**Tracked mowing robot for Christmas tree plantations**

**Who needs it**
- A research group and a tree grower want to mow weeds between young trees without spraying. They need a tracked field robot that finds each tree by map, satellite and sensors.

**Targets**
- Build 3 a year.
- Pass through a 1.0 m lane. At most 1.5 m long and 1.6 m high.
- At most 350 kg without payload. Carry 50 kg of extra equipment.
- Drive at 3.6 km/h, and climb 20° laden.
- Mean ground pressure at most 15 kPa laden. At least 50 mm clear under the hull.
- Cutting height settable from 30 to 90 mm. Mow as wide a strip as the machine allows.
- One hour of mowing away from the mains.
- 51.2 V supply, able to deliver 4.4 kW.

**Safety and field use**
- Stop from the machine and by radio, with the cutter at rest within 2 s.
- Stumps and stones stand in the lanes. The cutter must survive meeting them.
- Recoverable with no power on board.
- Rain, mud, clippings, and up to 35 °C.

**Must carry**
- Lidar, 103 mm across, 1/4-20 thread, with a clear view forward.
- Two satellite antennas, 155 mm across, 5/8-11 thread, at least 600 mm apart.
- Two cameras with M3 threads, and two radio antennas with M12 studs.
- A 14 inch laptop, readable in sunshine.
- Researchers open the electronics daily and move sensors between trials.

**Shop and suppliers**
- We have machining, welding, sheet-metal and woodworking capacity. Suppliers offer castings, forgings, mouldings, extrusions, printed parts, coatings, rubber goods and circuit boards.

## Design

**What the lane and the slope ask**

I budget 270 kg for the robot. My piece-by-piece tally comes nearer 306 kg, so I size the drives for 306 plus the 50 kg payload. On a 20° slope, with a tenth of the weight as rolling resistance, the pull is 356 × 9.81 × (0.342 + 0.094) = 1,520 N. Ground pressure sets the tracks. The end wheels stand 855 mm apart, so two 160 mm tracks give 0.27 m² and 12.8 kPa. Tracks of 120 mm would give 17 kPa and fail.

**Where the cutter goes**

A flail head in front could be as wide as the robot. But the head needs about 290 mm from lip to roller. With 745 mm of robot behind the middle and the bumper at 579 mm, the length becomes about 1,610 mm, over the limit. I hang it in the belly instead, between the hull sides. They are 334 mm apart. Belt, bearings and side plates take their share, and 218 mm of cut is left. That is the largest concession in this design, and it stays open.

The head could be pushed ahead of its pivot or trail behind it. Pushed, a stump would drive it down. I pivot it under the nose, 280 mm ahead of the rotor, so a stump lifts it. An electric push rod sets the height. Its pin sits in a 40 mm slot, so the head can float up without moving the rod. With 25 kg of head acting about 250 mm behind the pivot, and a lever of 92 mm at the top of travel, the rod carries 245 × 250 / 92 = 670 N of its rated 1,500 N. Its stroke gives hammer heights from 20 to about 100 mm.

Eight hammers swing on a 50 mm S355 shaft at 4,500 rpm. Each pulls on its pin with about 0.11 kg × 471² × 0.062 m = 1.5 kN, which is 10 MPa in double shear on a 10 mm pin. The motor gives 3.2 Nm, or 1.5 kW, through a V-belt that can slip when a hammer strikes stone. The skids run 15 mm below the hammers.

**Turning the tracks**

An in-line planetary drive is more efficient than a worm. But both sprockets share one axis, and a servo motor with brake and encoder is 190 mm long before any gearbox. Half the hull is 167 mm. A size 63 worm gearbox turns the motor lengthwise, and two fit side by side. The price is efficiency: 4.1 Nm × 40 × 0.7 = 115 Nm per sprocket, with a 270 Nm peak. At the sprocket's 129 mm pitch radius the slope asks 98 Nm. Eighteen teeth on a 45 mm pitch at 75 rpm give 3.6 km/h.

The gearbox should not carry track tension. A 42CrMo4 shaft runs in two 6206 bearings in their own housing. With 2,500 N of track pull 70 mm outside the outer bearing's middle, the 30 mm journal sees 175 Nm, or 66 MPa. The 25 mm gearbox end sees 270 Nm of torsion, or 88 MPa before the keyseat's notch. Fatigue at both keyseats, with bending and torsion together, is to be worked out before release.

The sprocket is 15 mm S355 plate and runs between the track's guide horns. Flat discs on each side carry the track's edges. The idler slides 52 mm in a folded track beam. A screw tensions it, and two M10 bolts then clamp it. I leave out a recoil spring, so a stone caught in the track loads the screw and clamp directly. This isn't settled: if that load, once worked out, is too much for them, the fork needs a spring.

**Hull, deck and mast**

At three a year no casting or moulding tool pays, so the structure is laser-cut, folded and welded S235: 5 mm sides, with 3 mm tub and nose. Holes and joints come with the laser cut, and folds replace separate flanges. Shafts, rollers, hubs and housings are turned from bar or tube.

The deck could be 5 mm steel at 29 kg. I use 15 mm plywood, about 8 kg, which a researcher can drill by hand. Fifty kilograms in the middle of the 334 mm span, taken by a 300 mm strip, gives 3.6 MPa. Steel sleeves take the screws' clamping force, since wood would creep.

The cabinets cover most of the deck, so the 50 kg of extra equipment rides on two side racks. Each is a shelf of 2 mm folded S235, 340 mm long, screwed to the outside of a side rail. It lies level with the rail's top, so equipment up to 120 mm wide stands on both, held by straps or screws through the shelf's slots. It reaches out as far as the crossbar, ends 42 mm short of the main switch, and leaves lids and air filters clear. With 25 kg in the shelf's middle, 48 mm from the rail, the fold sees 245 × 48 / 227 = 52 MPa, and three M6 screws share 245 × 48 / 13 = 900 N. The load hangs 200 mm outside the deck's bolts, which gives 245 × 200 / 12,750 = 3.8 MPa in a 340 mm strip of the plywood. The pair adds 1.5 kg.

Sensors will move, so they mount on 30 mm slotted aluminium profile rather than a welded frame. The satellite antennas can't sit on the cabinet lid, which swings open. A crossbar on two gusseted uprights holds them 730 mm apart. The lidar stands on a rail across two short posts at the front, above the cameras. Small sensor mounts are printed in nylon powder, which needs no tool, and the drive controller's cover is printed in ASA.

Two cabinets of 1.5 mm folded steel hold most of the electronics on removable plates. Their lids hinge to 65° onto latching stays. Past about 75° they would meet the crossbar and the lidar. A curved aluminium hood and a shade with side cheeks keep sun off the laptop.

**Power, stopping and heat**

At 4.4 kW the bus carries 4,400 / 51.2 = 86 A. The battery is rated 120 A, the switch 150 A, the fuse 125 A and the contactors 200 A. The battery holds 2.56 kWh. A 1 kW suitcase generator on the rear ledge feeds a 58 V, 15 A charger, which gives 0.77 kW at the battery's 51.2 V.

The stop button and the radio stop both act on a two-channel relay. Two contactors stand in series, so either one cuts all drives. Spring brakes then hold the tracks and stop the rotor.

The gearboxes lose about 770 W at rated load, and I allow 450 W for the motors. Two hull fans should move some 120 m³/h, which carries 40 W per kelvin, so the air warms by about 31 K. It passes the battery first.

The track motors' leads run from the controller down a 36 mm conduit, then through the nose wall into the hull. Antenna leads climb an upright in another. Leads to the moving head hang in slack loops.

**Putting it together and keeping it running**

The hull is welded and coated first, then the head is pinned under the nose. Geared motors go in through the floor, and the bearing cartridges push in from outside. Sprockets, beams, tracks and mudguards follow. The battery rides up on the belly plate, held by ten screws along its sides. The framed deck comes next with its side racks, then cabinets, sensors and crossbar. For a new belt, two bolts free the guard, which drops and slides out under the nose with the head in place.

**Check against the brief**

- Lane: met, 890 of 1,000 mm at the crossbar and the side racks. Length: met, 1,343 of 1,500 mm. Height: met, 1,440 of 1,600 mm at the tallest antenna.
- Mass: 270 kg budgeted, about 306 kg tallied, both under 350. To be weighed.
- Payload: met by calculation, 25 kg on each side rack. Even at the lip that gives 245 × 93 / 227 = 100 of 235 MPa in the shelf, and 245 × 246 / 12,750 = 4.7 of some 30 MPa in the deck. To be tested.
- Speed: met, 3.6 km/h.
- Slope: torque met, 98 of 115 Nm. Grip and tipping to be tested.
- Turning on the spot: I estimate 150 Nm per sprocket, above the continuous rating and below the peak. Long turns will heat the motors, so that heating must be calculated and the controller set to limit such turns.
- Ground pressure: met, 12.8 of 15 kPa mean. Hull clearance: met, 66 mm against 50, under the belly screws.
- Cutting height: met, 20 to 100 mm against 30 to 90. Striking stumps and stones: to be tested. In reverse a stump would drive the head down, so the control must raise it first.
- Cutting width: missed so far, 218 mm. In the lane the robot can shift sideways by only 1,000 − 890 = 110 mm, so repeated passes mow 218 + 110 = 328 mm and leave the rest standing. This is the weak spot. A wider cut needs the head in front, made to ride up over stumps although it is pushed, and a second battery in the emptied belly in place of the generator. The rear mudguards, which end 638 mm behind the middle, must be cut back too, since 638 + 579 + 290 = 1,507 mm, and length, mass, motor and running time worked out again. Question to the grower before release: is 328 mm enough, or shall I rebuild it so?
- Running time: at an assumed 2.7 kW mean draw, 2.56 / (2.7 − 0.77) = 1.3 h. To be tested. It suits trials, not a working shift.
- Supply: met, 120 A against 86 A.
- Stopping: by button and by radio, with the cutter at rest in about 1 s by its 4 Nm brake. To be tested.
- Recovery: four welded eyes take a hoist or winch. The worm gears don't freewheel, so a dead robot can't be rolled. To be tested.
- Antenna spacing: met, 730 mm against 600. Sensor threads: met, 1/4-20 for the lidar, 5/8-11 for the satellite antennas, M3 for the cameras, and 12.5 mm holes for the M12 studs.
- Lidar view: met. The lowest beam clears the cameras by 14 mm. A camera lead arched over its tie would rise about 5 mm into it, so both leads lie one on the other under the tie on the sensor rail. The beam leaves the lidar 839 mm up and falls by 15°, so 141 mm out it is at 839 − 141 × 0.268 = 801 mm, and the upper lead's top is at 796 mm.
- Access and moving sensors: met, by hinged lids and slotted profile.
- Rain, mud, clippings and laptop glare: to be tested. Heat: on a 35 °C day the hull's air leaves at 66 °C. The drives' ratings at that heat, and the fanless front cabinet, must be checked by calculation, then tested.

The model doesn't have the wider cut: it still has the belly cutter, the generator and the uncut rear mudguards.

design.py (build123d, millimetres) builds the pieces and their assembly, and ends with product, the parts list, where each made piece names the folder of its shop programs. Its other words: bodies: what moves as one, the first standing still; joins: how the copies of a body hold; joints: a tree, each at 0 in the pose drawn; stops: copies that meet at the end of a range; loops: pins that close a linkage; couples: gears, screws, belts and cables; rolls: how it runs on the floor; cables: drawn only; order: each copy with the way it comes from, and how far; show: about six seconds of the product at work; along: threaded on before the wire is fixed; yearly: how many are made in a year; spec: the ratings, loads, sizes and flows of such a product; drives: what moves each axis; tools: tool points with their payload. Part 1 of 4:

FILE: design.py
"""A tracked field robot that mows between Christmas trees. X points forward, Y left, Z up."""

import math
from collections import namedtuple

from build123d import *


# ---------------------------------------------------------------- sizes: running gear
AXLE_Z, REAR_X, FRONT_X = 150, -445, 410
TRACK_Y, TRACK_W = 260, 160
WHEEL_R, WHEEL_HALF, DISC_T = 122, 50, 5
TREAD_R, TREAD_DEPTH, TREAD_GAP = 150, 12, 16
TRACK_PITCH, TRACK_BARS = 45, 56
DRIVE_BAR = (22, 14, 8)  # foot, top and height of the steel bars that are moulded into the track
HORN_H, HORN_TIP, HORN_HALF = 18, 10, 25  # each bar carries two guide horns
GUIDE_PLAY = 2  # the sprocket runs between the horns; idler discs and roller flanges straddle them
GUIDE_HALF = HORN_HALF + GUIDE_PLAY
TEETH, SPROCKET_T, TOOTH_GAP = 18, 15, (24, 12, 12)  # mouth, floor and depth of a gap, which leaves room for mud under the bar
WHEEL_BOLTS, WHEEL_BOLT_R, WHEEL_BOLT_HOLE, SPROCKET_WINDOWS, SPROCKET_ANGLE = 9, 95, 10.5, 5, 122
SIDE_DISC_T, WHEEL_SPACER_D, WHEEL_SPACER_L = 6, 16, 53  # a flat disc on each side of the sprocket carries the track's edge
SIDE_DISC_Y = SPROCKET_T / 2 + WHEEL_SPACER_L
INNER_DISC_BORE = 160  # it turns round the bearing housing
IDLER_WINDOWS, IDLER_ANGLE = 4, -25
WHEEL_RIM_T, IDLER_RIM_W = 4, WHEEL_HALF - GUIDE_HALF  # the track runs on the idler's rims
DISC_D = 2 * (WHEEL_R - WHEEL_RIM_T) - 0.3  # a disc lies inside its rim, flush with one edge
HUB_D, HUB_SPIGOT, HUB_BORE = 60, 50, 28  # sprocket hub
IDLER_HUB_D, IDLER_SPIGOT, IDLER_BORE = 84, 76, 40
ROLLER_R, ROLLER_WAIST, ROLLER_FLANGE, ROLLER_BORE = 55, 44, WHEEL_HALF - GUIDE_HALF, 32
SPACER_D, SPACER_BORE = 27, 20.25
ROLLER_XS = (-215, -20, 175)
ROLLER_Z = AXLE_Z - WHEEL_R + ROLLER_R
BEAM_T, BEAM_HALF, BEAM_LOW, BEAM_TOP = 5, 65, 66, 196  # track beam and its inside half width
BOSSES = ((-270, 150), (-118, 98), (-118, 160), (0, 160), (100, 92), (252, 98))  # where a beam is bolted to the hull
BOSS_SPIGOT = 20
FORK_T, FORK_LOW, FORK_TOP, FORK_R = 10, 142, 184, 34
FORK_HALF = BEAM_HALF - FORK_T - 0.2
FORK_Z, SLACKEN, TAKE_UP = 167, 40, 12  # tension screw, set to 1 kN a run
CLAMP_XS, CLAMP_Z = (166, 265), 154  # two bolts then squeeze the beam onto the fork, 7 kN of grip each
YOKE_X, YOKE_T, THRUST_X, THRUST_T = 144, 15, 72, 10
GUARD_R, GUARD_T, GUARD_OUT, CHEEK_T = 172, 2, 346, 4
SKIRT_R, CHEEK_R = 118, TREAD_R + 5  # their inner edges; the cheek stays outside the track
Guard = namedtuple("Guard", "x way flat sweep tail screws")
GUARD_EAR = GUARD_R + 7  # the screws lie above the shell, where a long key reaches them from outside
FRONT_GUARD = Guard(FRONT_X, 1, 50, 78, 15, ((-38, GUARD_EAR), (24, GUARD_EAR)))
REAR_GUARD = Guard(-465, -1, 65, 88, 20, ((-55, GUARD_EAR), (43, GUARD_EAR)))

# ---------------------------------------------------------------- sizes: hull and track drives
HULL_IN, HULL_T, TUB_T = 167, 5, 3
HULL_OUT = HULL_IN + HULL_T
HULL_TOP, HULL_FLOOR, HULL_REAR, BULKHEAD_X = 350, 75, -525, 68
RIB_Z, RIB_W, RIB_T = 338, 26, 6  # takes the push rod's pull across the nose wall
HATCH_XS, HATCH_HALF = (-507, 50), 142  # battery and geared motors come out through the floor
HATCH_SCREWS = [(x, s * 154) for x in range(-490, 31, 130) for s in (-1, 1)]
NOSE_WALL_X, NOSE_X, NOSE_TOP, NOSE_LOW = 450, 565, 282, 225
NOSE_BOLTS, NOSE_BOLT_Z = (-143, 60, 143), 243
WAY_Z, NOSE_WAY_Z, DRIVE_WAY_Y, POWER_WAY_Y = 324, 313, -70, 105  # cable ways through the hull
TOW_T, TOW_REACH, FRONT_TOW_Y, REAR_TOW = 10, 34, 35, (140, 200)  # four eyes to lift, jack and winch it by
HULL_FAN, HULL_FAN_Z, HULL_FAN_SCREWS = (80, 38), 300, 35.75  # a fan over each gearbox draws air past battery and motors
INLET_AT, INLET, INLET_CUTOUT, INLET_SCREWS = (-50, 220), (220, 64), (190, 48), 103  # its filtered inlets, beside the battery and below the track's sagging upper run
BOSS_L = TRACK_Y - BEAM_HALF - BEAM_T - HULL_OUT
GEAR_FACE, GEAR_HALF, WORM_RISE, GEAR_PCD, GEAR_RATIO = 130, 53, 63, 95, 40  # size 63 worm gearbox
GEAR_Y = GEAR_FACE - GEAR_HALF
MOTOR_FACE, MOTOR_L, MOTOR_BOLTS, BRAKE_L, ENCODER_L = 100, 130, 46, 38, 22
HOUSING_D, HOUSING_SPIGOT, CARTRIDGE_D, HOUSING_FLANGE, HOUSING_END = 115, 75, 69, 12, 206
INNER_BEARING_Y, OUTER_BEARING_Y, SHAFT_START, HUB_START = 138, 182, 28, 208
GEAR_KEY_Y, HUB_KEY_Y, KEY_L, GEAR_KEY_FLOOR, HUB_KEY_FLOOR = 77, 245, 56, 8.5, 10
BATTERY_X, BATTERY, BATTERY_FEET = -48, (190, 276, 240), [(x, y) for x in (-70, 70) for y in (-110, 110)]
BATTERY_PLUG = (40, 43)  # how far it stands out of the rear face, and how high
B6204, B6205, B6206 = (20, 47, 14), (25, 52, 15), (30, 62, 16)  # bore, outside, width
SEAT, GRIP = 0.01, 0.02  # the ring that turns is pressed: its journal stands so much over (k5), or its bore so much under (N7)
AXLE_PLAY, BORE_PLAY = 0.01, 0.02  # the ring that stands is pushed on by hand: its axle is so much under (h6), or its bore so much over (H7)
FLOAT = 0.5  # end float of a bearing's outer ring, for the scatter of plate and welds
CLINCH_HOLE = 8.7  # for an M6 self-clinching nut

# ---------------------------------------------------------------- sizes: flail head
PIVOT, ROTOR, GAUGE = (520, 245), (240, 145), (132, 86)  # the head trails from under the nose, so that what it meets lifts it
LIFT_PIN, ANCHOR_PIN, LIFT = (245, 262), (425, 325), 8.5  # cuts 20 to 100 above the ground; at 20 the roller runs on it
FLOAT_SLOT, FLOAT_LIFT = 40, 12  # the head hangs on the end of a slot; from any cutting height it rises freely until it meets the nose, past so many degrees
LIFT_LUG_T, LIFT_GAP = 4, 21  # the slotted pair lets the push rod through, and is narrower than its pin's shoulder, so that the nut cannot clamp it
HEAD_HALF, HEAD_T, HOOD_R, HOOD_T = 120, 6, 93, 3
HEAD_OUT = HEAD_HALF + HEAD_T
HOOD_REAR_Z, APRON_Z, LIP_X, LIP_Z, SKID_Z = 119, 118, 385, 80, 45  # the steel lip keeps feet and flap away from the hammers
ROTOR_D, ROTOR_HALF, ROTOR_BEARING_Y, ROTOR_PCD, MOWER_PCD = 50, 110, 112, 84, 85
FLAIL_YS, FLAIL_R, LUG_GAP, LUG_T = (-81, -27, 27, 81), 42, 20, 5
LUG_R, POCKET_L, POCKET_W, POCKET_FLOOR = 12, 13, 5.3, 21  # each rotor lug stands with its tab in a pocket of the shaft
PULLEY_Y, PULLEY_W, PULLEY_D, PULLEY_BORE = 136, 16, 67, 19
PIVOT_Y, BUSH_D, GAUGE_D, GAUGE_R = HEAD_OUT + 1 - LUG_GAP / 2, 16, 15.7, 30  # the roller's bore is 16
BUSH_BORE, BUSH_GRIP = 10.03, 0.03  # the bush is reamed over size, since its bore closes as it is pressed in
FLAP_YS, FLAP_Z, FLAP_LOW, FLAP_T, STRIP_T = (-90, 0, 90), 97, 50, 4, 2
SKID_SCREWS = ((182, 74), (285, 74), (345, 80))
BELT_SPAN, BELT_ANGLE, BELT_SLACK, BELT_TAKE_UP = 182, 12, 22, 17  # XPZ 562 on 63 mm SPZ pulleys, with the allowances of ISO 155
MOWER_R, JACK_Y, JACK_T = 54, HEAD_HALF - 12, 6  # a stud draws the motor along its slots
JACK_X = BELT_SPAN + BELT_TAKE_UP + MOWER_R + 2
CASE_XS, CASE_ZS, CASE_W, CASE_T, CASE_FOOT, BELT_GUARD_T = (-53, 237), (-44, 52), 33, 3, 26, 2  # inside the belt case, along and across the belt
CASE_SCREWS = [(x + s * (CASE_T + 15), HEAD_OUT + 20) for x, s in zip(CASE_XS, (-1, 1))]


def on_belt(along, aside=0):
    """A place on the head's side, from the rotor toward the motor."""
    return tuple(Vector(*ROTOR) + Vector(along, aside).rotate(Axis.Z, BELT_ANGLE))[:2]


def rod_length(lift):
    """From pin to pin of the push rod, with the head lifted by so many degrees."""
    arm = Vector(*LIFT_PIN) - Vector(*PIVOT)
    return (Vector(*PIVOT) + arm.rotate(Axis.Z, -lift) - Vector(*ANCHOR_PIN)).length


MOWER = on_belt(BELT_SPAN)
ROD_WAY = Vector(LIFT_PIN[0] - ANCHOR_PIN[0], 0, LIFT_PIN[1] - ANCHOR_PIN[1]).normalized()
ROD_L = rod_length(0)
ROD_IN, ROD_OUT = round(ROD_L - rod_length(LIFT), 1), round(rod_length(-LIFT) - ROD_L, 1)

# ---------------------------------------------------------------- sizes: deck and frame
DECK_L, DECK_W, DECK_T, DECK_LOW = 1050, 700, 15, HULL_TOP
DECK_Z = DECK_LOW + DECK_T
BAR, SLOT_DEPTH, CORE_D = 30, 9, 6.8  # 30 x 30 profile with 8 mm slots and an M8 core
END_X, SIDE_Y, RAIL_Z = (DECK_L - BAR) / 2, (DECK_W - BAR) / 2, DECK_Z + BAR / 2
FRAME_Z = DECK_Z + BAR
FRONT_TOP, REAR_TOP, SENSOR_TOP, GANTRY_TOP = 605, 680, 780, 1320
GANTRY_X, CROSSBAR_L, SENSOR_Y, SENSOR_L = 12, 890, 135, 310
LEDGE_Y, LEDGE_L, TRAY_XS = 245, 220, (-715, -560)
HOLD_Y, MAIN_HOLDS, FRONT_HOLDS = 197, (-420, 110), (215, 425)  # bolts through cabinets, deck and hull
DECK_SCREWS = [(x, s * SIDE_Y) for x in (-450, -150, 150, 450) for s in (-1, 1)] + [(END_X, y) for y in (-290, 0, 290)]
DECK_SCREWS += [(-END_X, a * LEDGE_Y + b * BAR / 2) for a, b in ((-1, -1), (-1, 1), (1, -1), (1, 1))]  # keep the ledge from twisting the rear rail
DECK_HOLDS = [(x, s * HOLD_Y) for x in MAIN_HOLDS + FRONT_HOLDS for s in (-1, 1)]
DECK_SLEEVE = (8.4, 16)  # every screw through the plywood tightens on a steel sleeve
POSTS = [(x, s * SIDE_Y) for x in (-END_X, GANTRY_X, END_X) for s in (-1, 1)]
PLATE_T, EAR_T = 3, 6
FOOT_SCREWS = ((-170, RAIL_Z), (-40, RAIL_Z), (GANTRY_X, 450), (GANTRY_X, 604))
TOP_SCREWS = ((SIDE_Y, 1050), (SIDE_Y, 1230), (415, GANTRY_TOP - BAR / 2))
BRACKET, BRACKET_HOLE = 35, 22
RACK_X, RACK_L, RACK_T, RACK_LIP, RACK_SCREWS = 210, 340, 2, 20, (-150, 0, 150)  # side racks for extra equipment, which end short of the main switch
RACK_Y, RACK_SLOT, RACK_SLOTS = (DECK_W + CROSSBAR_L) / 4, (32, 7), [(x, s * 30) for x in (-110, 0, 110) for s in (-1, 1)]  # the slots take straps or M6 screws

# ---------------------------------------------------------------- sizes: cabinets
Cabinet = namedtuple("Cabinet", "x length width height lid plate way_x ways locks hinge_way hinges stay_side")
MAIN = Cabinet(-162, 624, 620, 291, 323, (-280, 220, 270), 262, (1,), ((-172, -255), (172, -255)), (0, 1, 0), (-200, 90), (1, 0, 0))
FRONT = Cabinet(327, 310, 524, 238, 263, (-70, 128, 210), -105, (-1, 1), ((-100, 0),), (1, 0, 0), (-SENSOR_Y, SENSOR_Y), (0, 1, 0))
SHEET, RIM_W, SKIRT, GASKET_T, GASKET_BITE, STANDOFF, MOUNT_T = 1.5, 22, 17, 8, 2.5, 16, 2
MIDDLE_STANDOFF = (-15, 28)  # the main cabinet's plate has a third row of standoffs each way, between its units
FRONT_STANDOFF_Y = -55  # the front cabinet's plate has a third pair, beside the contactors
FAN_AT, FAN_SIZE, FAN_CUTOUT, FAN_SCREWS = (-250, 158), (120, 126), 92, 52
COWL_AT, COWL_SIZE = (-123, 157), (114, 104)
COWL_SCREWS = ((0, 45), (-48, 16), (48, 16), (-48, -38), (48, -38))
SWITCH_AT = (115, 207)
SWITCH_PIN, SWITCH_STUDS, SWITCH_DEPTH = 16, 14, 64  # its anti-turn pin, and its two M8 studs behind the wall
FRONT_GLANDS = ((-286, 240, 16), (-286, 205, 20), (-286, 168, 20))  # y, height and thread on the main cabinet's front; M20 lets a USB plug through
REAR_GLANDS = ((-280, 240, 16), (280, 200, 16))
HINGE_PROUD, HINGE_DROP, HINGE_W, HINGE_HOLES = 6, 5, 20, (36, 48)  # the pin lies near the lid's top, so the lid clears the frame as it opens
HINGE_HANDS = (-1, 1)  # one hinge of each hand, so that a lid cannot slide off its pins
LID_OPEN = 65
STAY_INSET, STAY_DROP, STAY_ARM, STAY_REACH, STAY_LUG_T, STAY_EYE = 42, 190, 210, 28, 6, 16  # lid stays
WALL_EARTH, LID_EARTH = (200, 150), (-250, 240)  # earth studs of the main cabinet
FEED_AT = (-30, 75)  # the drive controller's feed leaves the front cabinet here
WAY_D, SMALL_WAY_D, HULL_WAY_D = 50, 26, 40  # grommet holes
Module = namedtuple("Module", "cabinet x y size ports sold grams finish")
MODULES = {
    "Computer": Module(MAIN, -140, 140, (225, 240, 80), 9, "fanless industrial computer 24 V 65 W with CAN", 3600, "dark grey paint"),
    "Charger": Module(MAIN, 130, 150, (120, 200, 65), 2, "battery charger 230 V to 58 V 15 A, with input and output fuse", 2400, "aluminium"),
    "Mains breaker": Module(MAIN, 20, 200, (45, 90, 65), 3, "two-pole residual-current breaker 230 V 6 A, 30 mA, in a housing with earth terminal", 300, "grey plastic"),
    "Converter 24 V": Module(MAIN, 30, -60, (98, 160, 38), 2, "DC converter 48 V to 24 V 350 W", 900, "aluminium"),
    "Converter 12 V": Module(MAIN, 150, -50, (98, 130, 38), 4, "DC converter 48 V to 12 V 100 W", 600, "aluminium"),
    "Satellite receiver": Module(MAIN, -220, -180, (90, 130, 35), 4, "dual-antenna RTK receiver with inertial unit 12 V 4 W", 450, "blue paint"),
    "Router": Module(MAIN, -220, -48, (90, 110, 40), 3, "mobile router with network switch 12 V 7 W", 450, "black paint"),
    "Stop receiver": Module(MAIN, -105, -60, (70, 90, 35), 3, "radio emergency stop receiver 24 V 2 W, two channels and reset", 250, "yellow plastic"),
    "Lidar interface": Module(MAIN, -105, -200, (70, 80, 30), 3, "lidar interface box 12 V 8 W", 150, "black plastic"),
    "Safety relay": Module(MAIN, 20, 90, (45, 110, 70), 5, "two-channel safety relay 24 V 3 W, with cross-fault check, monitored reset and feedback loop", 300, "yellow plastic"),
    "Terminal strip": Module(MAIN, 160, -200, (45, 130, 45), 3, "fused terminal blocks on a 35 mm rail, 60 V 20 A", 400, "grey plastic"),
    "Fuse terminals": Module(MAIN, -45, -80, (40, 130, 45), 7, "fused terminal blocks on a 35 mm rail, 24 V, with fuses of 2 x 5 A, 2 A and 3 x 1 A", 400, "grey plastic"),
    "Mower driver": Module(FRONT, 52, 125, (110, 150, 55), 5, "brushless motor driver 48 V 80 A with CAN", 1100, "aluminium"),
    "Contactor": Module(FRONT, 25, -40, (60, 130, 65), 4, "two DC contactors 60 V 200 A in series, with mirror contacts and switched precharge, coils 24 V", 1100, "black plastic"),
    "Fuse holder": Module(FRONT, 88, -125, (40, 160, 35), 7, "fuse holder with 58 V fuses of 125 A, 20 A and a separate 25 A, and minus bar", 300, "black plastic"),
    "Branch fuses": Module(FRONT, -42, 40, (40, 160, 35), 7, "fuse holder with 58 V fuses of 80 A, 50 A and 10 A, and minus bar", 300, "black plastic"),
    "Lift driver": Module(FRONT, -15, -165, (60, 80, 25), 3, "H-bridge driver 48 V to 24 V 10 A with CAN and fuse", 120, "black plastic"),
}
BOARD_AT, BOARD, BOARD_HOLES, BOARD_RISE = (30, -205), (110, 80, 1.6), (50, 35), 10  # safety board
BOARD_PORTS = {"supply": (-30, -32), "chain": (-4, -32), "pulse": (26, -32), "contactor": (-33, 32), "right brake": (-11, 32), "left brake": (11, 32), "mower brake": (33, 32)}

# ---------------------------------------------------------------- sizes: what rides on the frame
LID_Z = DECK_Z + MAIN.lid
GNSS_Y, GNSS_D, GNSS_LOW = 365, 155, 17
STAND, STAND_H, RADIO_Y, MOBILE_Y = 42, 42, -70, 100
LIDAR_X, LIDAR_D, LIDAR_H, LIDAR_SEAT_H, LIDAR_EARS = 500, 103.3, 71.7, 21, 45
SENSOR_X = END_X + BAR
HOLDER_X, HOLDER_EARS = SENSOR_X + BAR / 2, 63
DEPTH_CAMERA, TRACKING_CAMERA = (17, 20, 45), (30, -12, 50)  # from the holder's back, above the rail's middle, screw spacing
BOX_W, BOX_H, BOX_T, BOX_D, BOX_Z, BOX_WALL, BOX_SCREWS = 210, 204, 6, 67, 586, 3, (96, 93)
BOX_WINDOW, BOX_WINDOW_AT, WINDOW_T, HOSE_Y = (78, 78), (43, 43), 2, 60
BOX_BEZEL, BOX_EDGE = 19, 2  # the plain band round its front, and that band's chamfer
LOUVRE, LOUVRE_TOP, LOUVRE_PITCH, LOUVRE_ROWS = (4, 42), 81, 9.2, (*range(6), *range(8, 16))  # a bank of six over a bank of eight
LOUVRE_PANEL, LATCH_SLOT, LATCH_ZS = (-82, 97), (10, 4), (21, -70)
DISPLAY, DISPLAY_AT = (50, 60), (31, BOX_WINDOW_AT[1])  # each channel's status display lies behind a window
STOP_Y, STOP_EARS, STOP_TRAVEL = -252, 43, 4
GENERATOR_X, GENERATOR_Y, GENERATOR, GENERATOR_FEET = -640, 33, (208, 390, 348), (70, 150)
HOOD_Y, HOOD_W, LAPTOP_X = -25, 350, -330
HOOD_TOE, HOOD_FOOT, HOOD_FOOT_R, HOOD_CREASE = 95, 26, 60, (-22, 32)  # it sweeps up off the lid to a crease
HOOD_BACK_R, HOOD_LEAN, HOOD_CROWN_R, HOOD_DROOP, HOOD_VISOR = 400, 13, 40, 8, 15  # and from there in one curve over the screen
HOOD_SCREWS, STAND_SCREWS, DOCK_SCREWS = ((80, -190), (80, 140)), ((-120, -130), (-120, 80)), ((LAPTOP_X, -125), (LAPTOP_X, 75))
CONDUIT_D, CONDUIT_BORE, CONDUIT_PITCH, CONDUIT_RIB = 36, 32, 6, 0.5
CLIP_AT, TIE_Z, TIE_YS, RAIL_TIE_Y = (543, 8), 1010, (-190, -275), -112
POST_TIE_Z, LEADS_D = 425, 14
MAST_CONDUIT = [(-285, -374, 456), (-222, -374, 552), (-152, -374, 646), (-84, -374, 747), (-31, -374, 862), (GANTRY_X, -371, TIE_Z),
                (31, -372, 1110), (48, -358, 1200), (48, -326, 1283), (48, TIE_YS[1], 1305), (48, -235, 1305), (48, TIE_YS[0], 1305), (48, -150, 1305)]
DRIVE_CONDUIT = [(565, HOSE_Y, 494), (564, 72, 455), (560, 120, 398), (553, 127, 342), (545, 82, 309), (543, 30, 306), (543, -30, 306)]

CUT, KEEP = Mode.SUBTRACT, Mode.INTERSECT
X, Y, Z = Vector(1, 0, 0), Vector(0, 1, 0), Vector(0, 0, 1)
CORNERS = ((-1, -1), (1, -1), (1, 1), (-1, 1))
PITCHES = {3: 0.5, 4: 0.7, 5: 0.8, 6: 1, 8: 1.25, 10: 1.5, 12: 1.75}


# ---------------------------------------------------------------- sketches and features
def polar(radius, angle, centre=(0, 0)):
    return centre[0] + radius * math.cos(math.radians(angle)), centre[1] + radius * math.sin(math.radians(angle))


def outline(*corners):
    """A sketch through corners (x, y) or (x, y, radius)."""
    points, ends, edges = [Vector(*c[:2]) for c in corners], [], []
    for i, corner in enumerate(corners):
        here, radius = points[i], corner[2] if len(corner) > 2 else 0
        back, on = (points[i - 1] - here).normalized(), (points[(i + 1) % len(points)] - here).normalized()
        half = math.radians(back.get_angle(on)) / 2
        reach = radius / math.tan(half) if radius else 0
        crown = here + (back + on).normalized() * (radius / math.sin(half) - radius) if radius else None
        ends.append((here + back * reach, crown, here + on * reach))
    for i, (start, crown, end) in enumerate(ends):
        if (start - ends[i - 1][2]).length > 1e-5:
            edges.append(Edge.make_line(ends[i - 1][2], start))
        if crown is not None:
            edges.append(Edge.make_three_point_arc(start, crown, end))
    return Face(Wire(edges))


def oblong(width, height, radius=0, at=(0, 0)):
    return outline(*[(at[0] + a * width / 2, at[1] + b * height / 2, radius) for a, b in CORNERS])


def folded(thickness, radius, *points):
    """The section of a sheet whose middle runs through points, bent to an inside radius; a point (x, y, radius) has its own."""
    bends, points, left, right = [p[2] if len(p) > 2 else radius for p in points], [Vector(*p[:2]) for p in points], [], []
    for i, (here, radius) in enumerate(zip(points, bends)):
        come = (here - points[i - 1] if i else points[1] - here).normalized()
        go = (points[i + 1] - here).normalized() if i + 1 < len(points) else come
        turn = come.cross(go).Z
        aside = Z.cross(come + go) * (thickness / 2 / (1 + come.dot(go)))
        radii = (0, 0) if abs(turn) < 1e-9 else (radius, radius + thickness) if turn > 0 else (radius + thickness, radius)
        left.append(((here + aside).X, (here + aside).Y, radii[0]))
        right.append(((here - aside).X, (here - aside).Y, radii[1]))
    return outline(*right, *left[::-1])


def ear(half_base, reach, radius):
    """A lug whose round end lies about the origin, and whose base lies so far toward +Y."""
    lean = math.atan2(half_base, reach) - math.asin(radius / math.hypot(half_base, reach))
    return outline((-half_base, reach), (0, -radius / math.sin(lean), radius), (half_base, reach))


def push(sketch, plane, start, end, mode=Mode.ADD):
    """Extrudes a sketch on a plane, from start to end along the plane's axis (+X, +Y or +Z)."""
    way = Vector(*map(abs, plane.z_dir))
    extrude(Pos(way * start) * (plane * sketch), end - start, dir=way, mode=mode)


def spin(*profile, mode=Mode.ADD):
    """Revolves a half section (radius, z) about Z."""
    revolve(Plane.XZ * outline(*profile), Axis.Z, mode=mode)


def block(xs, ys, zs, mode=Mode.ADD):
    with Locations([tuple(sum(span) / 2 for span in (xs, ys, zs))]):
        Box(*(abs(b - a) for a, b in (xs, ys, zs)), mode=mode)


def rounds(d, starts, way, length, mode=Mode.ADD):
    with Locations([Plane(start, z_dir=way) for start in starts]):
        Cylinder(d / 2, length, align=(Align.CENTER, Align.CENTER, Align.MIN), mode=mode)


def holes(d, starts, way, depth):
    rounds(d, starts, way, depth, CUT)


def circle_of(count, diameter, start=45, centre=(0, 0)):
    return [polar(diameter / 2, start + k * 360 / count, centre) for k in range(count)]


def tap_depths(size):
    """How deep a shaft's end is tapped, and drilled."""
    return 2.4 * size, 2.4 * size + 3.5 * PITCHES[size]


def tapped_end(size, z, inward):
    """The half section of a blind tapped hole, from the drill's point to the mouth."""
    core, (tapped, drilled) = round(size - PITCHES[size], 1) / 2, tap_depths(size)
    return [(r, z + inward * depth) for r, depth in ((0, drilled + 0.6 * core), (core, drilled), (core, tapped), (size / 2, tapped), (size / 2, 0))]


def keyseat(width, length, z, floor):
    """A keyseat to DIN 6885, on the +X side of a shaft along Z."""
    push(oblong(width, length, width / 2, (0, z)), Plane.YZ, floor, floor + width, CUT)


def plate(sketch, thickness, *drilled, plane=Plane.XZ):
    """A flat piece that starts on the plane; drilled: (diameter, places) for each size of hole."""
    way = Vector(*map(abs, plane.z_dir))
    with BuildPart() as piece:
        push(sketch, plane, 0, thickness)
        for d, places in drilled:
            holes(d, [plane.from_local_coords(p) for p in places], way, thickness)
    return piece.part


def turned(*profile):
    with BuildPart() as piece:
        spin(*profile)
    return piece.part


def sleeve(bore, outside, length, edge=0.5):
    return [(bore / 2 + edge, 0), (outside / 2 - edge, 0), (outside / 2, edge), (outside / 2, length - edge), (outside / 2 - edge, length),
            (bore / 2 + edge, length), (bore / 2, length - edge), (bore / 2, edge)]


def ring(bore, outside, low, high):
    return [(bore / 2, low), (outside / 2, low), (outside / 2, high), (bore / 2, high)]


def both_ends(half):
    """A half section that is the same at both ends, from the part that lies above z = 0."""
    return half + [(r, -z) for r, z in half[::-1]]


# ---------------------------------------------------------------- hull
def inlet_screws(middle=(0, 0)):
    return [(middle[0] + s * INLET_SCREWS, middle[1]) for s in (-1, 1)]


def hull_fan_screws(middle=(0, 0)):
    return [(middle[0] + a * HULL_FAN_SCREWS, middle[1] + b * HULL_FAN_SCREWS) for a, b in CORNERS]


def make_left_hull_side():
    drive = (REAR_X, AXLE_Z)
    guards = [(g.x + g.way * x, AXLE_Z + z) for g in (FRONT_GUARD, REAR_GUARD) for x, z in g.screws]
    rear, low, front = HULL_REAR - 6, HULL_FLOOR - 9, NOSE_WALL_X + 6
    with BuildPart() as side:
        push(folded(HULL_T, HULL_T, (HULL_T / 2, low), (HULL_T / 2, HULL_TOP - HULL_T / 2), (48, HULL_TOP - HULL_T / 2)), Plane.YZ, rear, NOSE_X)
        push(outline((rear, low, 10), (350, low, 40), (425, NOSE_LOW - 3, 30), (NOSE_X, NOSE_LOW - 3, 3), (NOSE_X, NOSE_TOP, 3), (front, NOSE_TOP, 3),
                     (front, HULL_TOP + 5), (rear, HULL_TOP + 5)), Plane.XZ, -1, 60, KEEP)
        for d, places in ((HOUSING_SPIGOT + 0.4, [drive]), (9, circle_of(4, GEAR_PCD, centre=drive) + circle_of(2, GEAR_PCD, 0, drive)), (CLINCH_HOLE, guards),
                          (BOSS_SPIGOT + 0.3, BOSSES), (4.5, inlet_screws(INLET_AT))):
            holes(d, [(x, 0, z) for x, z in places], Y, HULL_T)
        push(oblong(*INLET_CUTOUT, 3, INLET_AT), Plane.XZ, 0, HULL_T, CUT)
        holes(22, [(x, 0, z) for x, z in (PIVOT, LIFT_PIN)], Y, HULL_T)  # for the key and the socket at the head's pins
        holes(10.5, [(x, HOLD_Y - HULL_IN, HULL_TOP) for x in MAIN_HOLDS + FRONT_HOLDS], -Z, HULL_T)  # for M8 weld nuts
    return side.part


def make_right_hull_side():
    with BuildPart() as side:
        add(make_left_hull_side())
        mirror(about=Plane.XZ, mode=Mode.REPLACE)
    return side.part


def make_hull_tub():
    rear, front, floor = HULL_REAR + TUB_T / 2, BULKHEAD_X - TUB_T / 2, HULL_FLOOR - TUB_T / 2
    with BuildPart() as tub:
        push(folded(TUB_T, TUB_T, (rear, HULL_TOP - 1), (rear, floor), (front, floor), (front, HULL_TOP - 1)), Plane.XZ, -HULL_IN, HULL_IN)
        holes(HULL_WAY_D, [(BULKHEAD_X, y, WAY_Z) for y in (DRIVE_WAY_Y, POWER_WAY_Y)], -X, TUB_T)
        push(oblong(HATCH_XS[1] - HATCH_XS[0], 2 * HATCH_HALF, 4, (sum(HATCH_XS) / 2, 0)), Plane.XY, HULL_FLOOR - TUB_T, HULL_FLOOR, CUT)
        holes(CLINCH_HOLE, [(x, y, HULL_FLOOR) for x, y in HATCH_SCREWS], -Z, TUB_T)
        for s in (-1, 1):  # the fans' grilles
            for k, width in enumerate((44, 66, 74, 74, 66, 44)):
                push(oblong(width, 8, 4, (s * GEAR_Y, HULL_FAN_Z + 11 * (k - 2.5))), Plane.YZ, HULL_REAR, HULL_REAR + TUB_T, CUT)
            holes(4.5, [(HULL_REAR, y, z) for y, z in hull_fan_screws((s * GEAR_Y, HULL_FAN_Z))], X, TUB_T)
    return tub.part


def make_belly_plate():
    sketch = oblong(HATCH_XS[1] - HATCH_XS[0] + 22, 2 * HULL_IN - 4, 6, (sum(HATCH_XS) / 2, 0))
    return plate(sketch, TUB_T, (7, HATCH_SCREWS + [(BATTERY_X + x, y) for x, y in BATTERY_FEET]), (10, [(-250, 0)]), plane=Plane.XY)  # 10: drain


def make_nose_rib():
    return plate(oblong(RIB_W, 2 * HULL_IN, 0, (NOSE_WALL_X - TUB_T - RIB_W / 2, 0)), RIB_T, plane=Plane.XY)


def make_nose():
    wall, web, shelf = NOSE_WALL_X - TUB_T / 2, NOSE_X - TUB_T / 2, NOSE_TOP - TUB_T / 2
    with BuildPart() as nose:
        push(folded(TUB_T, TUB_T, (wall, HULL_TOP - 1), (wall, shelf), (web, shelf), (web, NOSE_LOW)), Plane.XZ, -HULL_IN, HULL_IN)
        holes(HULL_WAY_D, [(NOSE_WALL_X, DRIVE_WAY_Y, NOSE_WAY_Z)], -X, TUB_T)
        holes(9, [(NOSE_X, y, NOSE_BOLT_Z) for y in NOSE_BOLTS], -X, TUB_T)
        push(oblong(110, 14, 7, (-72, 254)), Plane.YZ, NOSE_X - TUB_T, NOSE_X, CUT)
        holes(6.6, [(*CLIP_AT, NOSE_TOP)], -Z, TUB_T)
    return nose.part


def make_bumper():
    leg, lip = NOSE_X - 1.5 * TUB_T, NOSE_LOW - 5
    with BuildPart() as bumper:
        push(folded(TUB_T, TUB_T, (leg, 266), (leg, lip), (NOSE_X + 14, lip)), Plane.XZ, 8 - HULL_IN, HULL_IN - 8)
        holes(9, [(NOSE_X, y, NOSE_BOLT_Z) for y in NOSE_BOLTS], -X, 2 * TUB_T)
    return bumper.part


def make_beam_boss():
    """Its spigot stands in a hole of the hull's side."""
    r, end = BOSS_SPIGOT / 2, 0.5 - HULL_T
    return turned((5, end), (r - 0.5, end), (r, end + 0.5), (r, 0), (20, 0), (20, BOSS_L - 0.5), (19.5, BOSS_L), (5, BOSS_L))  # tapped M10


def make_anchor_lug():
    (x, z), wall = ANCHOR_PIN, NOSE_WALL_X - TUB_T
    return plate(outline((wall, z - 32), (wall, RIB_Z), (x - 12, RIB_Z, 6), (x - 12, z - 9, 12)), LUG_T, (10.2, [ANCHOR_PIN]))


def make_pivot_lug():
    return plate(ear(30, NOSE_TOP - TUB_T - PIVOT[1], 15), LUG_T, (10.2, [(0, 0)]))


def make_tow_lug():
    return plate(ear(35, TOW_REACH, 22), TOW_T, (24, [(0, 0)]))


def make_hull_fan():
    """Blows toward -Z, through the wall."""
    size, depth = HULL_FAN
    with BuildPart() as fan:
        push(oblong(size, size, 4), Plane.XY, 0, depth)
        spin(*ring(36, 76, 4, depth), mode=CUT)
        for a, b in CORNERS:  # between the struts
            push(outline((a * 2, b * 19), (a * 19, b * 2), (a * 37, b * 2), (a * 27, b * 27), (a * 2, b * 37)), Plane.XY, 0, 4, CUT)
        holes(3.3, hull_fan_screws(), Z, depth)
    return fan.part


def make_inlet_filter():
    width, height = INLET_CUTOUT
    with BuildPart() as inlet:
        push(oblong(*INLET, 6), Plane.XY, 0, 7)
        push(oblong(width - 1, height - 1, 3), Plane.XY, -14, 0)
        push(oblong(width - 6, height - 6, 3), Plane.XY, -14, 4, CUT)
        for k in range(5):  # louvres
            push(oblong(width - 12, 6, 0, (0, 8.5 * (k - 2))), Plane.XY, 4, 7, CUT)
        holes(4, inlet_screws(), Z, 6)
    return inlet.part


def guard_bend(guard, radius):
    """Where a mudguard's two straight ends would meet, and where its tail ends."""
    corner = (radius * math.tan(math.radians(guard.sweep / 2)), radius)
    return corner, polar(guard.tail, -guard.sweep, polar(radius, 90 - guard.sweep))


def guard_shell(guard):
    middle, half = GUARD_R - GUARD_T / 2, (GUARD_OUT - HULL_OUT - CHEEK_T) / 2
    with BuildPart() as shell:
        push(folded(GUARD_T, GUARD_R - GUARD_T, (-guard.flat, middle), *guard_bend(guard, middle)), Plane.XZ, -half, half)
    return shell.part


def guard_side(guard, low):
    """A band under the shell, whose inner edge lies so far from the wheel's axis."""
    corner, end = guard_bend(guard, GUARD_R)
    inner = polar(max(low - GUARD_R, -34), 90 - guard.sweep, end)
    knee = (inner[0] - (low - inner[1]) / math.tan(math.radians(guard.sweep)), low)
    return outline((-guard.flat, GUARD_R), (*corner, GUARD_R), end, (*inner, 4), (*knee, low - 3), (-guard.flat, low, 4))


def guard_cheek(guard):
    tip, top = guard.screws[-1][0] + 10, GUARD_EAR + 9
    with BuildPart() as cheek:
        push(guard_side(guard, CHEEK_R), Plane.XZ, 0, CHEEK_T)
        push(outline((-guard.flat, CHEEK_R + 4), (tip + 10, CHEEK_R + 4), (tip, top, 6), (-guard.flat, top, 4)), Plane.XZ, 0, CHEEK_T)
        holes(7, [(x, 0, z) for x, z in guard.screws], Y, CHEEK_T)
    return cheek.part


def make_front_guard_shell():
    return guard_shell(FRONT_GUARD)


def make_rear_guard_shell():
    return guard_shell(REAR_GUARD)


def make_front_guard_skirt():
    return plate(guard_side(FRONT_GUARD, SKIRT_R), GUARD_T)


def make_rear_guard_skirt():
    return plate(guard_side(REAR_GUARD, SKIRT_R), GUARD_T)


def make_front_guard_cheek():
    return guard_cheek(FRONT_GUARD)


def make_rear_guard_cheek():
    return guard_cheek(REAR_GUARD)


# ---------------------------------------------------------------- track units
def make_left_track_beam():
    leg, web, out = BEAM_HALF + BEAM_T / 2, BEAM_TOP - BEAM_T / 2, BEAM_HALF + BEAM_T
    with BuildPart() as beam:
        push(folded(BEAM_T, BEAM_T, (-leg, BEAM_LOW), (-leg, web), (leg, web), (leg, BEAM_LOW)), Plane.YZ, -300, 300)
        push(outline((-300, BEAM_TOP + 5), (-300, 110, 15), (-250, BEAM_LOW, 15), (272, BEAM_LOW, 15), (300, 125, 15), (300, FORK_TOP - 2, 5),
                     (245, FORK_TOP - 2, 3), (245, BEAM_TOP + 5)), Plane.XZ, -out - 1, out + 1, KEEP)
        holes(11, [(x, -out, ROLLER_Z) for x in ROLLER_XS], Y, 2 * out)
        for x in CLAMP_XS:
            push(oblong(SLACKEN + TAKE_UP + 10, 11, 5, (x + (TAKE_UP - SLACKEN) / 2, CLAMP_Z)), Plane.XZ, -out, out, CUT)
        holes(12, [(x, -out, z) for x, z in BOSSES], Y, BEAM_T)
        holes(28, [(x, out, z) for x, z in BOSSES], -Y, BEAM_T)  # for the socket
        push(oblong(42, 58, 6, (THRUST_X - 21, FORK_Z - 22)), Plane.XZ, BEAM_HALF, out, CUT)  # for the tensioning spanner
    return beam.part


def make_right_track_beam():
    with BuildPart() as beam:
        add(make_left_track_beam())
        mirror(about=Plane.XZ, mode=Mode.REPLACE)
    return beam.part


def make_thrust_plate():
    top = BEAM_TOP - BEAM_T
    return plate(outline((-BEAM_HALF, FORK_LOW), (BEAM_HALF, FORK_LOW), (BEAM_HALF, top, BEAM_T), (-BEAM_HALF, top, BEAM_T)), THRUST_T, (12.5, [(0, FORK_Z)]), plane=Plane.YZ)


def make_fork_arm():
    tip, low = FRONT_X + FORK_R, AXLE_Z - FORK_R
    sketch = outline((YOKE_X - 6, FORK_LOW, 3), (305, FORK_LOW, 60), (365, low, 60), (tip, low, FORK_R), (tip, FORK_TOP, FORK_R), (YOKE_X - 6, FORK_TOP, 3))
    return plate(sketch, FORK_T, (11, [(FRONT_X, AXLE_Z)] + [(x, CLAMP_Z) for x in CLAMP_XS]))


def make_fork_yoke():
    return plate(oblong(2 * FORK_HALF, FORK_TOP - FORK_LOW, 0, (0, (FORK_LOW + FORK_TOP) / 2)), YOKE_T, (12, [(0, FORK_Z)]), plane=Plane.YZ)  # M12


FORK_TUBE = (12, 20)


def make_fork_tube():
    """It keeps the arms apart at the front clamp bolt, as the yoke does at the rear one."""
    return turned(*ring(*FORK_TUBE, -FORK_HALF, FORK_HALF))


def make_nut_bar():
    """It lies behind the beam, so that both clamp bolts are worked from outside."""
    rear, front = CLAMP_XS
    return plate(oblong(front - rear + 30, 26, 6, ((rear + front) / 2, CLAMP_Z)), FORK_T, (10, [(x, CLAMP_Z) for x in CLAMP_XS]))  # M10


def wheel_bolts(start=0, centre=(0, 0)):
    return circle_of(WHEEL_BOLTS, 2 * WHEEL_BOLT_R, start, centre)


def sprocket_windows(window, thickness):
    for k in range(SPROCKET_WINDOWS):
        push(Rot(0, 0, k * 360 / SPROCKET_WINDOWS) * window, Plane.XY, 0, thickness, CUT)


def make_sprocket():
    """Its teeth push the track's bars, and the track lies on their tips. A bolt passes under every second tooth."""
    mouth, floor, depth = TOOTH_GAP
    flare = mouth - floor / 2
    gap = outline((WHEEL_R + depth, -flare), (WHEEL_R + depth, flare), (WHEEL_R - depth, floor / 2, 5), (WHEEL_R - depth, -floor / 2, 5))
    with BuildPart() as sprocket:
        spin(*ring(HUB_SPIGOT + 0.3, 2 * WHEEL_R, 0, SPROCKET_T))
        for k in range(TEETH):
            push(Rot(0, 0, (k + 0.5) * 360 / TEETH) * gap, Plane.XY, 0, SPROCKET_T, CUT)
        sprocket_windows(outline((39, -14, 8), (71, -33, 8), (80, 0, 70), (71, 33, 8), (39, 14, 8)), SPROCKET_T)
        holes(WHEEL_BOLT_HOLE, wheel_bolts(), Z, SPROCKET_T)
    return sprocket.part


def make_outer_sprocket_disc():
    with BuildPart() as disc:
        spin(*ring(11, 2 * WHEEL_R, 0, SIDE_DISC_T))
        sprocket_windows(outline((36, -11, 2), (70, -23, 2), (76, 0, 70), (70, 23, 2), (36, 11, 2)), SIDE_DISC_T)
        holes(WHEEL_BOLT_HOLE, wheel_bolts(), Z, SIDE_DISC_T)
    return disc.part


def make_inner_sprocket_disc():
    with BuildPart() as disc:
        spin(*ring(INNER_DISC_BORE, 2 * WHEEL_R, 0, SIDE_DISC_T))
        holes(WHEEL_BOLT_HOLE, wheel_bolts(), Z, SIDE_DISC_T)
    return disc.part


def make_wheel_spacer():
    """It stands between the sprocket and a side disc, clear of the track's horns."""
    return turned(*ring(WHEEL_BOLT_HOLE, WHEEL_SPACER_D, 0, WHEEL_SPACER_L))


def make_idler_rim():
    return turned(*ring(2 * (WHEEL_R - WHEEL_RIM_T), 2 * WHEEL_R, 0, IDLER_RIM_W))


HUB_L = TRACK_Y + SIDE_DISC_Y - HUB_START
HUB_STEP = TRACK_Y + SPROCKET_T / 2 - HUB_START


def make_sprocket_hub():
    r = HUB_BORE / 2
    with BuildPart() as hub:
        spin((r + 0.5, 0), (HUB_SPIGOT / 2 - 0.5, 0), (HUB_SPIGOT / 2, 0.5), (HUB_SPIGOT / 2, HUB_STEP), (HUB_D / 2, HUB_STEP), (HUB_D / 2, HUB_L), (r, HUB_L), (r, 0.5))
        block((0, r + 3.3), (-4, 4), (0, HUB_L), CUT)  # keyway for an 8 x 7 key, DIN 6885
    return hub.part


def axle_profile(half, thread, *outside):
    return both_ends(tapped_end(thread, half, -1) + list(outside))


def plain_axle(d, half, thread):
    return turned(*axle_profile(half, thread, (d / 2 - 0.5, half), (d / 2, half - 0.5)))


def make_idler_disc():
    with BuildPart() as disc:
        spin(*ring(IDLER_SPIGOT + 0.3, DISC_D, 0, DISC_T))
        for k in range(IDLER_WINDOWS):
            window = outline((52, 13, 4), (88, 13, 6), (74, 74, 70), (13, 88, 6), (13, 52, 4))
            push(Rot(0, 0, k * 360 / IDLER_WINDOWS) * window, Plane.XY, 0, DISC_T, CUT)
    return disc.part


BEARING_STEP = WHEEL_HALF - B6204[2]


def bearing_bore(through):
    seat = (B6204[1] - GRIP) / 2
    return [(through / 2, BEARING_STEP), (seat, BEARING_STEP), (seat, WHEEL_HALF - 0.5), (seat + 0.5, WHEEL_HALF)]


def make_idler_hub():
    spigot, step = IDLER_SPIGOT / 2, GUIDE_HALF
    return turned(*both_ends(bearing_bore(IDLER_BORE) + [(spigot - 0.5, WHEEL_HALF), (spigot, WHEEL_HALF - 0.5), (spigot, step), (IDLER_HUB_D / 2, step)]))


def make_road_roller():
    return turned(*both_ends(bearing_bore(ROLLER_BORE) + [(ROLLER_R - 2, WHEEL_HALF), (ROLLER_R, WHEEL_HALF - 2), (ROLLER_R, GUIDE_HALF), (ROLLER_WAIST / 2, GUIDE_HALF)]))


def wheel_axle(between):
    half, r = between - 0.3, (B6204[0] - AXLE_PLAY) / 2
    return turned(*axle_profile(half, 10, (r - 0.5, half), (r, half - 0.5), (r, BEARING_STEP), (12.5, BEARING_STEP)))


def make_roller_axle():
    return wheel_axle(BEAM_HALF)


def make_idler_axle():
    return wheel_axle(FORK_HALF)


def make_roller_spacer():
    return turned(*ring(SPACER_BORE, SPACER_D, 0, BEAM_HALF - WHEEL_HALF))


def make_idler_spacer():
    return turned(*ring(SPACER_BORE, SPACER_D, 0, FORK_HALF - WHEEL_HALF))


SHAFT_END = HUB_START + HUB_L - 2


def make_drive_shaft():
    """Along Z, measured from the robot's middle plane."""
    gear, seat, hub, collar = 24.98 / 2, (B6206[0] + SEAT) / 2, (HUB_BORE - 0.02) / 2, INNER_BEARING_Y + B6206[2]
    with BuildPart() as shaft:
        spin((0, SHAFT_START), (gear - 1, SHAFT_START), (gear, SHAFT_START + 1), (gear, INNER_BEARING_Y - 3), (seat - 0.5, INNER_BEARING_Y - 3), (seat, INNER_BEARING_Y - 2),
             (seat, collar), (18, collar), (18, OUTER_BEARING_Y), (seat, OUTER_BEARING_Y), (seat, HUB_START - 2), (seat - 0.5, HUB_START - 1.5), (hub, HUB_START - 1.5),
             (hub, SHAFT_END - 1), (hub - 1, SHAFT_END), *tapped_end(10, SHAFT_END, -1)[::-1])
        keyseat(8, KEY_L, GEAR_KEY_Y, GEAR_KEY_FLOOR)
        keyseat(8, KEY_L, HUB_KEY_Y, HUB_KEY_FLOOR)
    return shaft.part


SLEEVE_D, SLEEVE_BORE, SLEEVE_START = 38, B6206[0] + 0.05, OUTER_BEARING_Y + B6206[2]
COUNTERBORE, HOUSING_SINK = 14, 9  # for an M8 cap screw


def make_seal_sleeve():
    """The seal runs on it, and the sprocket's centre bolt draws it against the outer bearing."""
    length = HUB_START - SLEEVE_START
    return turned((SLEEVE_BORE / 2, 0), (SLEEVE_D / 2 - 0.5, 0), (SLEEVE_D / 2, 1), (SLEEVE_D / 2, length), (SLEEVE_BORE / 2, length))


def make_inner_housing():
    """Its recess takes the gearbox's 80 mm pilot, its spigot stands in the hull's side, and its bore takes the outer housing."""
    r, bore, spigot, end = HOUSING_D / 2, (CARTRIDGE_D + 0.05) / 2, HOUSING_SPIGOT / 2, HULL_OUT - 0.5
    with BuildPart() as housing:
        spin((40.6, GEAR_FACE), (r - 1, GEAR_FACE), (r, GEAR_FACE + 1), (r, HULL_IN - 1), (r - 1, HULL_IN), (spigot, HULL_IN), (spigot, end - 0.5), (spigot - 0.5, end),
             (bore + 0.5, end), (bore, end - 0.5), (bore, INNER_BEARING_Y), (27, INNER_BEARING_Y), (27, GEAR_FACE + 3.5), (40.05, GEAR_FACE + 3.5), (40.05, GEAR_FACE + 0.55))
        holes(9, [(x, y, GEAR_FACE) for x, y in circle_of(8, GEAR_PCD)], Z, HULL_IN - GEAR_FACE)
        holes(COUNTERBORE, [(x, y, HULL_IN) for x, y in circle_of(2, GEAR_PCD, 90)], -Z, HOUSING_SINK)
    return housing.part


def make_outer_housing():
    """A cartridge for both bearings and the seal, which is filled on the bench."""
    seat, r, spigot, start, face = (B6206[1] + BORE_PLAY) / 2, HOUSING_D / 2, CARTRIDGE_D / 2, INNER_BEARING_Y + 1, HULL_OUT + HOUSING_FLANGE
    stop = OUTER_BEARING_Y + B6206[2] + FLOAT
    with BuildPart() as housing:
        spin((seat + 0.5, start), (spigot - 0.5, start), (spigot, start + 0.5), (spigot, HULL_OUT), (r, HULL_OUT), (r, face - 1), (r - 1, face), (38, face), (38, HOUSING_END - 1),
             (37, HOUSING_END), (26.5, HOUSING_END), (26, HOUSING_END - 0.5), (26, stop), (seat, stop), (seat, start + 0.5))
        holes(9, [(x, y, HULL_OUT) for x, y in circle_of(4, GEAR_PCD)], Z, HOUSING_FLANGE)
        holes(COUNTERBORE, [(x, y, HULL_OUT) for x, y in circle_of(2, GEAR_PCD, 0)], Z, HOUSING_FLANGE)  # round the heads of the gearbox's own screws
    return housing.part


def along_track(distance):
    """A place on the track's inner face, so far along its pitch line from the top of the sprocket; +Z points outward."""
    span, wrap = FRONT_X - REAR_X, TEETH * TRACK_PITCH / 2
    distance %= TRACK_BARS * TRACK_PITCH
    turns, distance = divmod(distance, span + wrap)
    angle = 180 * turns + 180 * max(distance - span, 0) / wrap
    x = min(distance, span)
    return Pos(span - x if turns else x, 0, 0) * Rot(0, angle, 0) * Pos(0, 0, WHEEL_R)


def drive_bar():
    """What stands out of the track's inner face: the bar, and its two horns with their lead-ins."""
    (foot, top, height), channel, sunk = DRIVE_BAR, SPROCKET_T / 2 + GUIDE_PLAY, 3
    flank = [(foot / 2, sunk), (foot / 2, 0), (top / 2, -height), (HORN_TIP / 2, -HORN_H)]
    horn = [(HORN_HALF, sunk), (HORN_HALF, 4 - HORN_H), (HORN_HALF - 2, -HORN_H), (channel + 3, -HORN_H), (channel, -height)]
    with BuildPart() as bar:
        push(outline(*flank, *[(-x, z) for x, z in flank[::-1]]), Plane.XZ, -HORN_HALF, HORN_HALF)
        push(outline(*horn, *[(-y, z) for y, z in horn[::-1]]), Plane.YZ, -foot, foot, KEEP)
    return bar.part.solid()

def make_track():
    span, half, tread = FRONT_X - REAR_X, TRACK_W / 2, TREAD_R - WHEEL_R
    first_tooth = (90 - SPROCKET_ANGLE) / 360 * TEETH * TRACK_PITCH
    chevron = outline((-18, -half - 1), (TREAD_GAP - 18, -half - 1), (TREAD_GAP + 8, 0), (TREAD_GAP - 18, half + 1), (-18, half + 1), (8, 0))
    groove, bar = Solid.extrude(Pos(0, 0, tread - TREAD_DEPTH) * chevron, Z * 2 * TREAD_DEPTH), drive_bar()
    with BuildPart() as track:
        push(oblong(span + 2 * TREAD_R, 2 * TREAD_R, TREAD_R, (span / 2, 0)), Plane.XZ, -half, half)
        push(oblong(span + 2 * WHEEL_R, 2 * WHEEL_R, WHEEL_R, (span / 2, 0)), Plane.XZ, -half, half, CUT)
        add([along_track(first_tooth + k * TRACK_PITCH) * groove for k in range(TRACK_BARS)], mode=CUT)
        add([along_track(first_tooth + (k + 0.5) * TRACK_PITCH) * bar for k in range(TRACK_BARS)])
    return track.part


def make_gearbox_case():
    """Output axis along Y, the worm above it along X."""
    with BuildPart() as case:
        push(outline((-72, -72, 14), (72, -72, 14), (72, 102, 10), (-72, 102, 10)), Plane.XZ, -GEAR_HALF + 5, GEAR_HALF - 5)
        rounds(112, [(0, -GEAR_HALF, 0)], Y, 2 * GEAR_HALF)
        rounds(80, [(0, -GEAR_HALF - 3, 0)], Y, 2 * GEAR_HALF + 6)  # 80 mm pilot
        rounds(76, [(70, 0, WORM_RISE)], X, MOTOR_FACE - 70)
        push(oblong(112, 112, 10, (0, WORM_RISE)), Plane.YZ, MOTOR_FACE - 14, MOTOR_FACE)
        for y in (-30, -15, 0, 15, 30):  # cooling grooves
            block((-60, 60), (y - 4, y + 4), (94, 102), CUT)
        holes(45.1, [(0, -60, 0)], Y, 120)
        holes(96, [(0, -17, 0)], Y, 34)
        holes(34, [(-62, 0, WORM_RISE)], X, 124)
        holes(30.1, [(62, 0, WORM_RISE)], X, 40)
        holes(70.05, [(MOTOR_FACE, 0, WORM_RISE)], -X, 3.5)
        for s in (-1, 1):
            holes(8, [(x, s * GEAR_HALF, z) for x, z in circle_of(8, GEAR_PCD)], Y * -s, 16)
        holes(8, [(MOTOR_FACE, a * MOTOR_BOLTS, WORM_RISE + b * MOTOR_BOLTS) for a, b in CORNERS], -X, 14)
    return case.part


def make_worm_wheel():
    with BuildPart() as wheel:
        spin(*both_ends([(12.5, GEAR_HALF + 3), (22.5, GEAR_HALF + 3), (22.5, 16.9), (46.5, 16.9)]))
        block((0, 15.8), (-4, 4), (-60, 60), CUT)
    return wheel.part


def make_worm():
    with BuildPart() as worm:
        spin((0, -61.9), (16, -61.9), (16, 61.9), (15, 61.9), (15, MOTOR_FACE - 5), (9.5, MOTOR_FACE - 5), (9.5, MOTOR_FACE - 42), (0, MOTOR_FACE - 42))
        block((0, 12.3), (-3, 3), (MOTOR_FACE - 42, MOTOR_FACE), CUT)
    return worm.part


def make_motor_stator():
    with BuildPart() as stator:
        push(oblong(112, 112, 10), Plane.XY, 0, 10)
        rounds(100, [(0, 0, 10)], Z, MOTOR_L - 10)
        rounds(70, [(0, 0, -3)], Z, 3)
        push(oblong(26, 30, 4, (0, 52)), Plane.XY, MOTOR_L - 45, MOTOR_L - 10)  # power plug
        spin((0, -3), (9.55, -3), (9.55, 20), (26, 20), (26, 110), (6.05, 110), (6.05, MOTOR_L), (0, MOTOR_L), mode=CUT)
        holes(9, [(a * MOTOR_BOLTS, b * MOTOR_BOLTS, 0) for a, b in CORNERS], Z, 10)
    return stator.part


def make_motor_rotor():
    end = MOTOR_L + BRAKE_L + ENCODER_L - 6
    with BuildPart() as rotor:
        spin((0, -40), (9.49, -40), (9.49, 20.1), (25.5, 20.1), (25.5, 109.9), (6, 109.9), (6, end), (0, end))
        block((0, 12), (-3, 3), (-38, -8))  # its key
    return rotor.part


def make_motor_brake():
    with BuildPart() as brake:
        spin((6.05, 0), (45, 0), (45, 10), (42, 10), (42, 14), (45, 14), (45, BRAKE_L - 2), (43, BRAKE_L), (6.05, BRAKE_L))
        push(oblong(16, 20, 3, (0, 47)), Plane.XY, 16, 34)  # plug
    return brake.part


def make_motor_encoder():
    with BuildPart() as encoder:
        spin((6.05, 0), (29, 0), (29, ENCODER_L - 2), (27, ENCODER_L), (0, ENCODER_L), (0, ENCODER_L - 5), (6.05, ENCODER_L - 5))
        rounds(14, [(0, 20, 11)], Y, 20)  # M12 plug
    return encoder.part


def make_battery():
    length, width, height = BATTERY
    with BuildPart() as battery:
        push(oblong(length, width, 8), Plane.XY, 0, height)
        holes(6, BATTERY_FEET, Z, 14)
        keyed = outline((-24, -11), (24, -11), (24, 5), (18, 11), (-24, 11))
        push(Pos(0, BATTERY_PLUG[1]) * keyed, Plane.YZ, -length / 2 - BATTERY_PLUG[0], -length / 2)  # two-pole plug, in reach once the belly plate is lowered a hand's width
    return battery.part


# ---------------------------------------------------------------- flail head
def mower_bolts():
    return [on_belt(*place) for place in circle_of(4, MOWER_PCD, centre=(BELT_SPAN, 0))]


def make_head_side():
    """Its top edge meets the nose when the head has floated as high as it may."""
    (x, z), (pivot_x, pivot_z), low, r = ROTOR, PIVOT, 64, HOOD_R + HOOD_T + 4
    with BuildPart() as side:
        push(outline((GAUGE[0] - 20, low, 20), (340, low, 30), (LIP_X + 4, LIP_Z - 3, 10), (488, 146, 20), (512, 215, 30), (pivot_x + 18, pivot_z - 18, 16), (pivot_x + 18, pivot_z + 18, 18),
                     (435, pivot_z + 18, 30), (345, z + r, 60), (x - r, z + r, r), (x - r, HOOD_REAR_Z + 6, 15), (GAUGE[0] - 20, GAUGE[1] + 15, 15)), Plane.XZ, 0, HEAD_T)
        block((x - 14, x + 14), (0, HEAD_T), (low, z), CUT)  # the rotor comes in from below
        for d, places in ((64.4, [ROTOR]), (BUSH_D, [PIVOT]), (9, [GAUGE]), (6, circle_of(4, ROTOR_PCD, centre=ROTOR)), (6.6, SKID_SCREWS)):
            holes(d, [(a, 0, b) for a, b in places], Y, HEAD_T)
        for width, places in ((6.6, mower_bolts()), (26, [MOWER])):  # slots that tension the belt
            slot = oblong(BELT_SLACK + BELT_TAKE_UP + width, width, width / 2, ((BELT_TAKE_UP - BELT_SLACK) / 2, 0))
            for place in places:
                push(Pos(*place) * Rot(0, 0, BELT_ANGLE) * slot, Plane.XZ, 0, HEAD_T, CUT)
    return side.part


def make_skid():
    """It runs 15 below the hammers, and closes the slot that the rotor came in by."""
    sketch = outline((160, 60, 6), (215, SKID_Z, 60), (285, SKID_Z, 60), (LIP_X + 2, LIP_Z, 4), (LIP_X + 2, 93, 4), (222, 93, 10), (205, 83, 10), (160, 83, 6))
    return plate(sketch, HEAD_T, (6, SKID_SCREWS))  # M6


def make_flail_hood():
    """Its rear edge scrapes the roller."""
    (x, z), r, lip, apron = ROTOR, HOOD_R + HOOD_T / 2, LIP_X - HOOD_T / 2, APRON_Z - HOOD_T / 2
    with BuildPart() as hood:
        push(folded(HOOD_T, HOOD_T, (lip, LIP_Z), (lip, apron), (x + r, apron), (x + r, z + r, HOOD_R), (x - r, z + r, HOOD_R), (x - r, HOOD_REAR_Z)), Plane.XZ, -HEAD_HALF, HEAD_HALF)
        holes(6.6, [(LIP_X, y, FLAP_Z) for y in FLAP_YS], -X, HOOD_T)
    return hood.part


def make_lift_lug():
    (x, z), slope = LIFT_PIN, math.degrees(math.atan2(ROD_WAY.Z, ROD_WAY.X))
    end_x, end_z = polar(FLOAT_SLOT, slope, LIFT_PIN)
    with BuildPart() as lug:
        push(outline((end_x - 26, 215), (end_x - 15, end_z + 11, 11), (x + 10, z + 17, 11), (x + 38, 215)), Plane.XZ, 0, LIFT_LUG_T)
        holes(2 * (HOOD_R + HOOD_T), [(ROTOR[0], 0, ROTOR[1])], Y, LIFT_LUG_T)
        push(Pos(x, z) * Rot(0, 0, slope) * oblong(FLOAT_SLOT + 10, 10.4, 5, (FLOAT_SLOT / 2, 0)), Plane.XZ, 0, LIFT_LUG_T, CUT)
    return lug.part


def make_jack_lug():
    """X runs from the rotor to the motor."""
    return plate(outline((HEAD_HALF, -14), (HEAD_HALF, 14), (JACK_Y - 12, 14, 8), (JACK_Y - 12, -14, 8)), JACK_T, (9, [(JACK_Y, 0)]), plane=Plane.YZ)
